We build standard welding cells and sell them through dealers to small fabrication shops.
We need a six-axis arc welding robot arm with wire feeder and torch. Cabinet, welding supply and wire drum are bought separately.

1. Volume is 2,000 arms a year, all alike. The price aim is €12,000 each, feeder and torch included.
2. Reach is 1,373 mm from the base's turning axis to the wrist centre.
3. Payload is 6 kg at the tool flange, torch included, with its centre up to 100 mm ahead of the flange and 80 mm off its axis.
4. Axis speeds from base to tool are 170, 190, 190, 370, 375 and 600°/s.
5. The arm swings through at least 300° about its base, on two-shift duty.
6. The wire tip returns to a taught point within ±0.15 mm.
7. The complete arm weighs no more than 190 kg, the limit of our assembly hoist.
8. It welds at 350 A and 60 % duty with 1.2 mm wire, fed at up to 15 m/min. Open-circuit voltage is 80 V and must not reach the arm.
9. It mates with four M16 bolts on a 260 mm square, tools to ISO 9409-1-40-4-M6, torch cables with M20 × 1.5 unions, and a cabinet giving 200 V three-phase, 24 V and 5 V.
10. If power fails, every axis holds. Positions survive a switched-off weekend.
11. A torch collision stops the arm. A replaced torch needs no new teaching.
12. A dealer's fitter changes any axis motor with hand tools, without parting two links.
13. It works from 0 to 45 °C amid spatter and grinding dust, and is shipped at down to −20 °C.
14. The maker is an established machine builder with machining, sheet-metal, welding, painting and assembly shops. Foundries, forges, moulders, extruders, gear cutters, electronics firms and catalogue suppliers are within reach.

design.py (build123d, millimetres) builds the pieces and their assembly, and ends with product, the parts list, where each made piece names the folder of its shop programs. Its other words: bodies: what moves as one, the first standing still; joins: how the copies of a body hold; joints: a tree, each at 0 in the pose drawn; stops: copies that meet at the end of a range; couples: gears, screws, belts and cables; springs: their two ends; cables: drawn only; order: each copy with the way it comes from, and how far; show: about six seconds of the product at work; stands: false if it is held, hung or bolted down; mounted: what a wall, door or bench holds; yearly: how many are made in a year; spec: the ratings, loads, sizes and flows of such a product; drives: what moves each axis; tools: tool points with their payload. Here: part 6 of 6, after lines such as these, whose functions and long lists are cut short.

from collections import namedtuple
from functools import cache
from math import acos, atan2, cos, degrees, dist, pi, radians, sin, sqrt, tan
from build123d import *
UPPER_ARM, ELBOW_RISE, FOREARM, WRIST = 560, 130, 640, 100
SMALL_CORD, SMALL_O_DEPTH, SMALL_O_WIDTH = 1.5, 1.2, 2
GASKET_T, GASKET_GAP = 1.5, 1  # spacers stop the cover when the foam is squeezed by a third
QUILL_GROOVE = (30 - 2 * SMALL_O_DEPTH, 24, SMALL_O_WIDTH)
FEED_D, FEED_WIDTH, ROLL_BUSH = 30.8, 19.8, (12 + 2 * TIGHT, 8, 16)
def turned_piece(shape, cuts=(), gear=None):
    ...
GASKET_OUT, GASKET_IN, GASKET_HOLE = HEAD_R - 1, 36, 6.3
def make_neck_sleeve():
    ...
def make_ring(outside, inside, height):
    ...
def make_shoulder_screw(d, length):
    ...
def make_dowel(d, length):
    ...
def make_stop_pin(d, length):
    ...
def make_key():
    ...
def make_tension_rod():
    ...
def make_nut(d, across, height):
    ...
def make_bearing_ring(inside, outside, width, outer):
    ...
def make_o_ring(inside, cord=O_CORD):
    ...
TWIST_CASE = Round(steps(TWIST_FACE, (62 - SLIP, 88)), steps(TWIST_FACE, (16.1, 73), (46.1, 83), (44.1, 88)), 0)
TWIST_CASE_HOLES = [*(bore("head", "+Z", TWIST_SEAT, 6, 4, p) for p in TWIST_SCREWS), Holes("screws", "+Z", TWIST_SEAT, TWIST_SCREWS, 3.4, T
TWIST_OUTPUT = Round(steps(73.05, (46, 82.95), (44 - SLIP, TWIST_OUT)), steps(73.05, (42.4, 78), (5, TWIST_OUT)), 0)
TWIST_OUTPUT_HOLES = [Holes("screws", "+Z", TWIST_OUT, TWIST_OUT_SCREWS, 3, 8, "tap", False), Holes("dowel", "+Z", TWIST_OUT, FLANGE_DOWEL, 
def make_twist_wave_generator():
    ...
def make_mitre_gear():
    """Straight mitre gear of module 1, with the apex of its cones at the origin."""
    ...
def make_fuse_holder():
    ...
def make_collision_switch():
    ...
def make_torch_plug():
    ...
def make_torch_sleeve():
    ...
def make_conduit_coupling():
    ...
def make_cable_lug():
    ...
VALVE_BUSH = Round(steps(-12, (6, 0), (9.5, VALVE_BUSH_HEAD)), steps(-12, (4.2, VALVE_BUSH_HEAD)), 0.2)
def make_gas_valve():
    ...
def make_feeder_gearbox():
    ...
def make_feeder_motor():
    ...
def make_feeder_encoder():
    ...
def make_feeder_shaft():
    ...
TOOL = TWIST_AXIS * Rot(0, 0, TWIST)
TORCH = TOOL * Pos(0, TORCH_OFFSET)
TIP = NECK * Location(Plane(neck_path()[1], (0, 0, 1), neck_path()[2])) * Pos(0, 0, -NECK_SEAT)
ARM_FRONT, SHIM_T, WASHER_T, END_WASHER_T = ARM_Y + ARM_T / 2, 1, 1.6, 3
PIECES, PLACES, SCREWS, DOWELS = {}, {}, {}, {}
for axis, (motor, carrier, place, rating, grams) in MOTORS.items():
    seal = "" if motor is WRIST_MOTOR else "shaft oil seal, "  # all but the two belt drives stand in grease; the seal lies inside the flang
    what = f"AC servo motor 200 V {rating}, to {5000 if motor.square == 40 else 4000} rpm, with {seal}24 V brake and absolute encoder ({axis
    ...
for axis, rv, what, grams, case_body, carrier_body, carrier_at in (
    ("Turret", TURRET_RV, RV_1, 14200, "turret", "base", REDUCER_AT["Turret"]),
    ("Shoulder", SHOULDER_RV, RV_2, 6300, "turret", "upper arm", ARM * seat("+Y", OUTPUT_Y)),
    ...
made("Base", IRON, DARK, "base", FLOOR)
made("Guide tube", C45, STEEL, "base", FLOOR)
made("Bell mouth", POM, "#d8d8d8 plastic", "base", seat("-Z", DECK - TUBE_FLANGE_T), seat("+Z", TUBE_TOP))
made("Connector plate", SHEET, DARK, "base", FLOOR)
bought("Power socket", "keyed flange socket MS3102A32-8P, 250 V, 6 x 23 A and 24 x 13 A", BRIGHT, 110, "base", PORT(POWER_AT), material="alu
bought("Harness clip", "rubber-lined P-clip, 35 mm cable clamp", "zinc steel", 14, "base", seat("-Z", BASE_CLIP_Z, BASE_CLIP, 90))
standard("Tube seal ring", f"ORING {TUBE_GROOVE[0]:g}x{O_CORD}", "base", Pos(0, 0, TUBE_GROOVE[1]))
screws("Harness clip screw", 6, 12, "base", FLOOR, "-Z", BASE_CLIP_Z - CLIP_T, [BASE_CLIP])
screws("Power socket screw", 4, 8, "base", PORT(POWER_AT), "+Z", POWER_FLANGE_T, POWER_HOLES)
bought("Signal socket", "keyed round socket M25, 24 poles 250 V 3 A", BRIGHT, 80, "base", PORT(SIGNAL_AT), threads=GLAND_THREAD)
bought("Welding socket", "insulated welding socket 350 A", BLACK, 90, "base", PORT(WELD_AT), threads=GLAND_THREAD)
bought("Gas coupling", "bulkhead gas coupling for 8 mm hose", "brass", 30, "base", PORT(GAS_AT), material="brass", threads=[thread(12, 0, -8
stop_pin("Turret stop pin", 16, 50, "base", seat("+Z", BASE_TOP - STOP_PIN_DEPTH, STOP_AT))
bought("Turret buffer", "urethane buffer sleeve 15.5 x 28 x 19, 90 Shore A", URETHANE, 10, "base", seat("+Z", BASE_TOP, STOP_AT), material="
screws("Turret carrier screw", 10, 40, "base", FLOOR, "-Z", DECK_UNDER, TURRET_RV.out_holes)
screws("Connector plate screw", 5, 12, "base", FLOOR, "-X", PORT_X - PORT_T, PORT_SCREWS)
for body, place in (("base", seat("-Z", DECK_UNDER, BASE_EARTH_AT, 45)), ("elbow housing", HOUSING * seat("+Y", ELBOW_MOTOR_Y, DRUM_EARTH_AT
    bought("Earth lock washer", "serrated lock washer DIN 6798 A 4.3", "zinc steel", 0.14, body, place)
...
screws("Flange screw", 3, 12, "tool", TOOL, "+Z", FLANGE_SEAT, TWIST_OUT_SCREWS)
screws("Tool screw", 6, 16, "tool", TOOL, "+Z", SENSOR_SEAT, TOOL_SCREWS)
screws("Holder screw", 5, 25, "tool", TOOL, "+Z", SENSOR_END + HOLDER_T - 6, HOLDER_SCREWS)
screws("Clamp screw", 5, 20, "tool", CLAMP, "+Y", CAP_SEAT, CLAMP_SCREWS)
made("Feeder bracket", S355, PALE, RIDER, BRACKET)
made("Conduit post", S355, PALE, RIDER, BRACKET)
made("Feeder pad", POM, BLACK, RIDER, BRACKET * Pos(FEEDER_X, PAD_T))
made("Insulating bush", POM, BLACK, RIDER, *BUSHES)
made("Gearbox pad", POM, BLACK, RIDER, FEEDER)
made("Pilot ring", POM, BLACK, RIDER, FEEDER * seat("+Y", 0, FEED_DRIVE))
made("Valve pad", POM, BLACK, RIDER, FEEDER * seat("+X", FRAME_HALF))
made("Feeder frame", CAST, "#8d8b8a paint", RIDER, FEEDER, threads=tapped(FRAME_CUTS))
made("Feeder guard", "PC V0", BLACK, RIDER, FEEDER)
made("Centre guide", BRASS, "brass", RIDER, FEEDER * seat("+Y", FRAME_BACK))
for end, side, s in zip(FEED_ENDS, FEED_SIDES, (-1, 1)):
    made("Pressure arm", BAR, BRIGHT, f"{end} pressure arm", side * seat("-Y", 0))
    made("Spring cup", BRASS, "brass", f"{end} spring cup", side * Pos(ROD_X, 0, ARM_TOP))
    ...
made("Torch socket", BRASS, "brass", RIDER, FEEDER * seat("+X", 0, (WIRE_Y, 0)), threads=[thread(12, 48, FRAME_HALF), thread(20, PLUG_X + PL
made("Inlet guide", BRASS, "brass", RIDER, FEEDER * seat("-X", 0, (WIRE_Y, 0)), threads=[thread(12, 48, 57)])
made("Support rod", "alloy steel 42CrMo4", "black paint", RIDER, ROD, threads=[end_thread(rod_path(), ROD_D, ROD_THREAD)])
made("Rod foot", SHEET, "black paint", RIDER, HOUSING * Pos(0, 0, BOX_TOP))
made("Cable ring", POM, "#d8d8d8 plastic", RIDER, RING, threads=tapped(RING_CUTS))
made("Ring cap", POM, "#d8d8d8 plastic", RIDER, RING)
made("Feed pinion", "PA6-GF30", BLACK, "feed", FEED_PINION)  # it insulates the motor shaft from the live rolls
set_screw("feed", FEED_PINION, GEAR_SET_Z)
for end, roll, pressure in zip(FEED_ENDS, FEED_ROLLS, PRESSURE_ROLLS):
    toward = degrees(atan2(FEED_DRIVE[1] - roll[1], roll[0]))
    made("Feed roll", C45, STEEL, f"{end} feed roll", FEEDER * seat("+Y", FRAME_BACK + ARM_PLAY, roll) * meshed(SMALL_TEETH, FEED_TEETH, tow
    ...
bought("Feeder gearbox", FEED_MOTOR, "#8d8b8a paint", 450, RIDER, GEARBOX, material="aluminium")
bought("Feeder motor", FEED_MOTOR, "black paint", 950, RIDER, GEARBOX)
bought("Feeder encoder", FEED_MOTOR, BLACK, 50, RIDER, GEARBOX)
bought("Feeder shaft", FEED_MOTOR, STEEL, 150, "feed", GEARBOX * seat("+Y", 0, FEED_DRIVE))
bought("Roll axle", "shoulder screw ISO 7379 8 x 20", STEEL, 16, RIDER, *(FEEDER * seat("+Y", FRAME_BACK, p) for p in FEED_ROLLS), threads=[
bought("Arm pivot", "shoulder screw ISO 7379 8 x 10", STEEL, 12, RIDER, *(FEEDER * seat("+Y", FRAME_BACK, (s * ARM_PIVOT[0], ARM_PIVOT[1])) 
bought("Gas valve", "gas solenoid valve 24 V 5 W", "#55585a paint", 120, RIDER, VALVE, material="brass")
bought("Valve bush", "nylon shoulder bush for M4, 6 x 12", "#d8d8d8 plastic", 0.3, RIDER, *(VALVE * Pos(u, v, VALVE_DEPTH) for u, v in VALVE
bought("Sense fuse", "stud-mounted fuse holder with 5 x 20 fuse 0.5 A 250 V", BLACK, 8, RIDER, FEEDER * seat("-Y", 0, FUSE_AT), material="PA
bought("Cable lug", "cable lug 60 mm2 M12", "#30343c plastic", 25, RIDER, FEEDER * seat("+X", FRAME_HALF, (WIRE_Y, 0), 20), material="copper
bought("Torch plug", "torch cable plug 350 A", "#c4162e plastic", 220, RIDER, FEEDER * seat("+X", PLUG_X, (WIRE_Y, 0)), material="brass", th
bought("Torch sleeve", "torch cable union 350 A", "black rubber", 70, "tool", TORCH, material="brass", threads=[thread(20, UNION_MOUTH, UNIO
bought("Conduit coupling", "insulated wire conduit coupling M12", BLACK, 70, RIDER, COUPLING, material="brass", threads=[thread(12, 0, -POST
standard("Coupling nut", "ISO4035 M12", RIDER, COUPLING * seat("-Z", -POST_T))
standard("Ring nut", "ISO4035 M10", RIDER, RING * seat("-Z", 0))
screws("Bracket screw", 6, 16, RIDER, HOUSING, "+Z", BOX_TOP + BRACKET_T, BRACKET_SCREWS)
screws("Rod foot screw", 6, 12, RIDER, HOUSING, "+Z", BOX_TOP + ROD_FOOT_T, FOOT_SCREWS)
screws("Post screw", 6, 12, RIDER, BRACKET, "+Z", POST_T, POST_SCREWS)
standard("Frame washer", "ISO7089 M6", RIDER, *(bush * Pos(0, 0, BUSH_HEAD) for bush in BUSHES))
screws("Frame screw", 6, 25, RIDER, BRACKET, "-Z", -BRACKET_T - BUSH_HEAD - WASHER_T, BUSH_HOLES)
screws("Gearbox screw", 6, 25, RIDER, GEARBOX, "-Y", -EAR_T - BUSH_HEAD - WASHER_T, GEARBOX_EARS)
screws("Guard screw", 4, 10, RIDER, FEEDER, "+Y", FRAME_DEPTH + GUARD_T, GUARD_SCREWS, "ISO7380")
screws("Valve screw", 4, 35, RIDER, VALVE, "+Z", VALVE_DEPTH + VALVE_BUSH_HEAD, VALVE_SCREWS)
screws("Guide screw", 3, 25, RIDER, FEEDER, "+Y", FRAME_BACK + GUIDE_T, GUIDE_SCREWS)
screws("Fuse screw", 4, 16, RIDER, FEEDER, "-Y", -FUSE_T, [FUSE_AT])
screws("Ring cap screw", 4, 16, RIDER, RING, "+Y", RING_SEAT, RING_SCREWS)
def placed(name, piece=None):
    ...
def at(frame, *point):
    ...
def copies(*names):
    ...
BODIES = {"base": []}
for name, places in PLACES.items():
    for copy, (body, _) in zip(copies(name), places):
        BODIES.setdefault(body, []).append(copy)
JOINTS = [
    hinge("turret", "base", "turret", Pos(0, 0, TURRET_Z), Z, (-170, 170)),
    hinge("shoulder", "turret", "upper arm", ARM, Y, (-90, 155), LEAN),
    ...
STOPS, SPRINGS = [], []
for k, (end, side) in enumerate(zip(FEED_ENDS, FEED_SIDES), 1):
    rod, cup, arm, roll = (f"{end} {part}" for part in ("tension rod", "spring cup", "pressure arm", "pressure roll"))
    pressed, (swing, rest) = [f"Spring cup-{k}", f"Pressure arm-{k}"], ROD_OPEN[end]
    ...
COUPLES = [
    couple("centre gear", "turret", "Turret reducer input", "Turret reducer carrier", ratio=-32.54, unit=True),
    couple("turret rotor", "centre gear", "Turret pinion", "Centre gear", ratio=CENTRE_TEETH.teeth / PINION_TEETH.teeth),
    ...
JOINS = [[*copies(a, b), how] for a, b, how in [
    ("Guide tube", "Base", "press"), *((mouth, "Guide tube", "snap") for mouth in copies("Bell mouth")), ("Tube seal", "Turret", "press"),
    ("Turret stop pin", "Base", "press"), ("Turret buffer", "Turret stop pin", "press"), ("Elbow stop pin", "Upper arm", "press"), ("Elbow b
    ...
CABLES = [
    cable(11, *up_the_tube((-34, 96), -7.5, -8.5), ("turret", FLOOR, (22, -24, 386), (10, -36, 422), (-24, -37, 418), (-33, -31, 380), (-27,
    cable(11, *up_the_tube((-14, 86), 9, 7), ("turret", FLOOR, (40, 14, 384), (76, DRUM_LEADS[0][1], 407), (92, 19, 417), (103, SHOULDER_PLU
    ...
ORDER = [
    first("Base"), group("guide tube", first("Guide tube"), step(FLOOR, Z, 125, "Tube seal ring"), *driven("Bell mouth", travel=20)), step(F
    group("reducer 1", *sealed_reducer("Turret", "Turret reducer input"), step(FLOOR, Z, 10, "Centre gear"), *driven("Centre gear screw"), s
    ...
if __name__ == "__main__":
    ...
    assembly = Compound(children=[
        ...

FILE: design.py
        *placed("Bend input bearing outer ring", make_bearing_ring(8, 16, 5, outer=True)),  # Bend input bearing outer ring
        *placed("Bend input bearing inner ring", make_bearing_ring(8, 16, 5, outer=False)),  # Bend input bearing inner ring
        *placed("Cheek bearing outer ring", make_bearing_ring(25, 37, 7, outer=True)),  # Cheek bearing outer ring
        *placed("Cheek bearing inner ring", make_bearing_ring(25, 37, 7, outer=False)),  # Cheek bearing inner ring
        *placed("Cover spacer", make_ring(GASKET_HOLE, 4.2, GASKET_GAP)),  # Cover spacer
        *placed("Mitre gear", make_mitre_gear()),  # Mitre gear
        *placed("Shaft key", make_key()),  # Shaft key
        *placed("Quill seal ring", make_o_ring(QUILL_GROOVE[0], SMALL_CORD)),  # Quill seal ring
        *placed("Mitre bearing outer ring", make_bearing_ring(8, 16, 5, outer=True)),  # Mitre bearing outer ring
        *placed("Mitre bearing inner ring", make_bearing_ring(8, 16, 5, outer=False)),  # Mitre bearing inner ring
        *placed("Twist reducer case", turned_piece(TWIST_CASE, TWIST_CASE_HOLES)),  # Twist reducer case
        *placed("Twist flexspline", turned_piece(TWIST_OUTPUT, TWIST_OUTPUT_HOLES)),  # Twist flexspline
        *placed("Twist wave generator", make_twist_wave_generator()),  # Twist wave generator
        *placed("Neck sleeve", make_neck_sleeve()),  # Neck sleeve
        *placed("Collision switch", make_collision_switch()),  # Collision switch
        *placed("Tool pin", make_dowel(6, 12)),  # Tool pin
        *placed("Roll bush", make_ring(*ROLL_BUSH)),  # Roll bush
        *placed("Pressure roll outer ring", make_bearing_ring(8, 22, 7, outer=True)),  # Pressure roll outer ring
        *placed("Pressure roll inner ring", make_bearing_ring(8, 22, 7, outer=False)),  # Pressure roll inner ring
        *placed("Feeder gearbox", make_feeder_gearbox()),  # Feeder gearbox
        *placed("Feeder motor", make_feeder_motor()),  # Feeder motor
        *placed("Feeder encoder", make_feeder_encoder()),  # Feeder encoder
        *placed("Feeder shaft", make_feeder_shaft()),  # Feeder shaft
        *placed("Roll axle", make_shoulder_screw(8, 20)),  # Roll axle
        *placed("Arm pivot", make_shoulder_screw(8, 10)),  # Arm pivot
        *placed("Rod pivot", make_shoulder_screw(6, 10)),  # Rod pivot
        *placed("Roll shim", make_ring(12, 8.1, SHIM_T)),  # Roll shim
        *placed("Gas valve", make_gas_valve()),  # Gas valve
        *placed("Valve bush", turned_piece(VALVE_BUSH)),  # Valve bush
        *placed("Sense fuse", make_fuse_holder()),  # Sense fuse
        *placed("Cable lug", make_cable_lug()),  # Cable lug
        *placed("Torch plug", make_torch_plug()),  # Torch plug
        *placed("Torch sleeve", make_torch_sleeve()),  # Torch sleeve
        *placed("Conduit coupling", make_conduit_coupling()),  # Conduit coupling
        *placed("Coupling nut", make_nut(12, 18, 6)),  # Coupling nut
        *placed("Ring nut", make_nut(10, 16, 5)),  # Ring nut
        *placed("Tension rod", make_tension_rod()),  # Tension rod
        *placed("Frame washer", make_ring(12, 6.4, WASHER_T)),  # Frame washer
        *placed("Turret stop pin", make_stop_pin(*DOWELS["Turret stop pin"])),  # Turret stop pin
        *placed("Elbow stop pin", make_stop_pin(*DOWELS["Elbow stop pin"])),  # Elbow stop pin
        *placed("Hub dowel"),  # Hub dowel
        *placed("Forearm dowel"),  # Forearm dowel
        *placed("Bend dowel"),  # Bend dowel
        *placed("Flange dowel"),  # Flange dowel
        *placed("Holder dowel"),  # Holder dowel
        *placed("Torch pin"),  # Torch pin
        *placed("Turret case screw"),  # Turret case screw
        *placed("Shoulder case screw"),  # Shoulder case screw
        *placed("Elbow case screw"),  # Elbow case screw
        *placed("Harness clip screw"),  # Harness clip screw
        *placed("Power socket screw"),  # Power socket screw
        *placed("Turret carrier screw"),  # Turret carrier screw
        *placed("Connector plate screw"),  # Connector plate screw
        *placed("Earth screw"),  # Earth screw
        *placed("Board screw"),  # Board screw
        *placed("Centre gear screw"),  # Centre gear screw
        *placed("Pinion screw"),  # Pinion screw
        *placed("Input gear screw"),  # Input gear screw
        *placed("Hatch screw"),  # Hatch screw
        *placed("Housing screw"),  # Housing screw
        *placed("Name plate screw"),  # Name plate screw
        *placed("Warning plate screw"),  # Warning plate screw
        *placed("Turret motor screw"),  # Turret motor screw
        *placed("Shoulder motor screw"),  # Shoulder motor screw
        *placed("Elbow motor screw"),  # Elbow motor screw
        *placed("Roll motor screw"),  # Roll motor screw
        *placed("Bend motor screw"),  # Bend motor screw
        *placed("Twist motor screw"),  # Twist motor screw
        *placed("Shoulder buffer screw"),  # Shoulder buffer screw
        *placed("Arm cover screw"),  # Arm cover screw
        *placed("Clip screw"),  # Clip screw
        *placed("Shoulder hub screw"),  # Shoulder hub screw
        *placed("Elbow hub screw"),  # Elbow hub screw
        *placed("Roll case screw"),  # Roll case screw
        *placed("Gear case screw"),  # Gear case screw
        *placed("Junction screw"),  # Junction screw
        *placed("Blanking screw"),  # Blanking screw
        *placed("Elbow cover screw"),  # Elbow cover screw
        *placed("Set screw"),  # Set screw
        *placed("Roll hub screw"),  # Roll hub screw
        *placed("Root screw"),  # Root screw
        *placed("Seam screw"),  # Seam screw
        *placed("Bend cheek screw"),  # Bend cheek screw
        *placed("Bend plate screw"),  # Bend plate screw
        *placed("Bend cover screw"),  # Bend cover screw
        *placed("Twist cheek screw"),  # Twist cheek screw
        *placed("Twist plate screw"),  # Twist plate screw
        *placed("Twist cover screw"),  # Twist cover screw
        *placed("Bend output screw"),  # Bend output screw
        *placed("Cross quill screw"),  # Cross quill screw
        *placed("Twist quill screw"),  # Twist quill screw
        *placed("Twist case screw"),  # Twist case screw
        *placed("Wave generator screw"),  # Wave generator screw
        *placed("Flange screw"),  # Flange screw
        *placed("Tool screw"),  # Tool screw
        *placed("Holder screw"),  # Holder screw
        *placed("Clamp screw"),  # Clamp screw
        *placed("Bracket screw"),  # Bracket screw
        *placed("Rod foot screw"),  # Rod foot screw
        *placed("Post screw"),  # Post screw
        *placed("Frame screw"),  # Frame screw
        *placed("Gearbox screw"),  # Gearbox screw
        *placed("Guard screw"),  # Guard screw
        *placed("Valve screw"),  # Valve screw
        *placed("Pressure roll screw"),  # Pressure roll screw
        *placed("Guide screw"),  # Guide screw
        *placed("Fuse screw"),  # Fuse screw
        *placed("Ring cap screw"),  # Ring cap screw
    ])

product = {
    "name": "Six-axis arc welding robot",
    "yearly": 2000,
    "pieces": PIECES,
    "bodies": BODIES,
    "joins": JOINS,
    "joints": JOINTS,
    "stops": STOPS,
    "springs": SPRINGS,
    "couples": COUPLES,
    "drives": [  # motor torque x ratio x efficiency, or the reducer's rating where that is less
        {"joint": "turret", "by": copies("Turret motor", "Turret rotor"), "rated": 350, "peak": 1000, "speed": 170, "brake": True},
        {"joint": "shoulder", "by": copies("Shoulder motor", "Shoulder rotor"), "rated": 412, "peak": 1029, "speed": 190, "brake": True},
        {"joint": "elbow", "by": copies("Elbow motor", "Elbow rotor"), "rated": 190, "peak": 570, "speed": 190, "brake": True},
        {"joint": "roll", "by": copies("Roll motor", "Roll rotor"), "rated": 25, "peak": 56, "speed": 370, "brake": True},
        {"joint": "bend", "by": copies("Bend motor", "Bend rotor"), "rated": 19, "peak": 43, "speed": 375, "brake": True},
        {"joint": "twist", "by": copies("Twist motor", "Twist rotor"), "rated": 11, "peak": 23, "speed": 600, "brake": True, "with": "bend"},
        {"joint": "feed", "by": copies("Feeder gearbox", "Feeder shaft"), "rated": 1.7, "peak": 4, "speed": 1600},
    ],
    "tools": [{"on": "Tool flange-1", "at": at(TOOL, 0, 0, WRIST), "payload_kg": 6}],
    "cables": CABLES,
    "order": ORDER,
    "show": [
        {"move": {"turret": -85, "shoulder": -30, "elbow": -25, "roll": 60, "bend": 40, "twist": 115}, "seconds": 1.4},
        {"move": {"turret": -22, "shoulder": 10, "elbow": -16, "roll": -20, "bend": 12, "twist": 40}, "seconds": 1.2},
        {"move": {"turret": 0, "shoulder": 4, "elbow": -6, "roll": 0, "bend": 4, "twist": 60, "feed": 720}, "seconds": 1.2, "steady": True},
        {"move": {"turret": 22, "shoulder": 10, "elbow": -16, "roll": 20, "bend": 12, "twist": 80, "feed": 1440}, "seconds": 1.2, "steady": True},
        {"move": {"turret": 90, "shoulder": -20, "elbow": -40, "roll": -50, "bend": 45, "twist": 130}, "seconds": 1.2},
        {"move": {"turret": 0, "shoulder": 0, "elbow": 0, "roll": 0, "bend": 0, "twist": 0}, "seconds": 1.2},
    ],
    "stands": False,
    "mounted": ["Base-1"],
    "spec": {
        "grams": 169000,
        "volts": 200,
        "mates": [["Tool flange-1", "PCD 40"]],
        "flows": [{"of": "argon", "bar": 0.3, "in": at(TORCH, 4, 0, 96), "out": at(TIP, 5, 0, 58), "bore": 2}],
    },
}
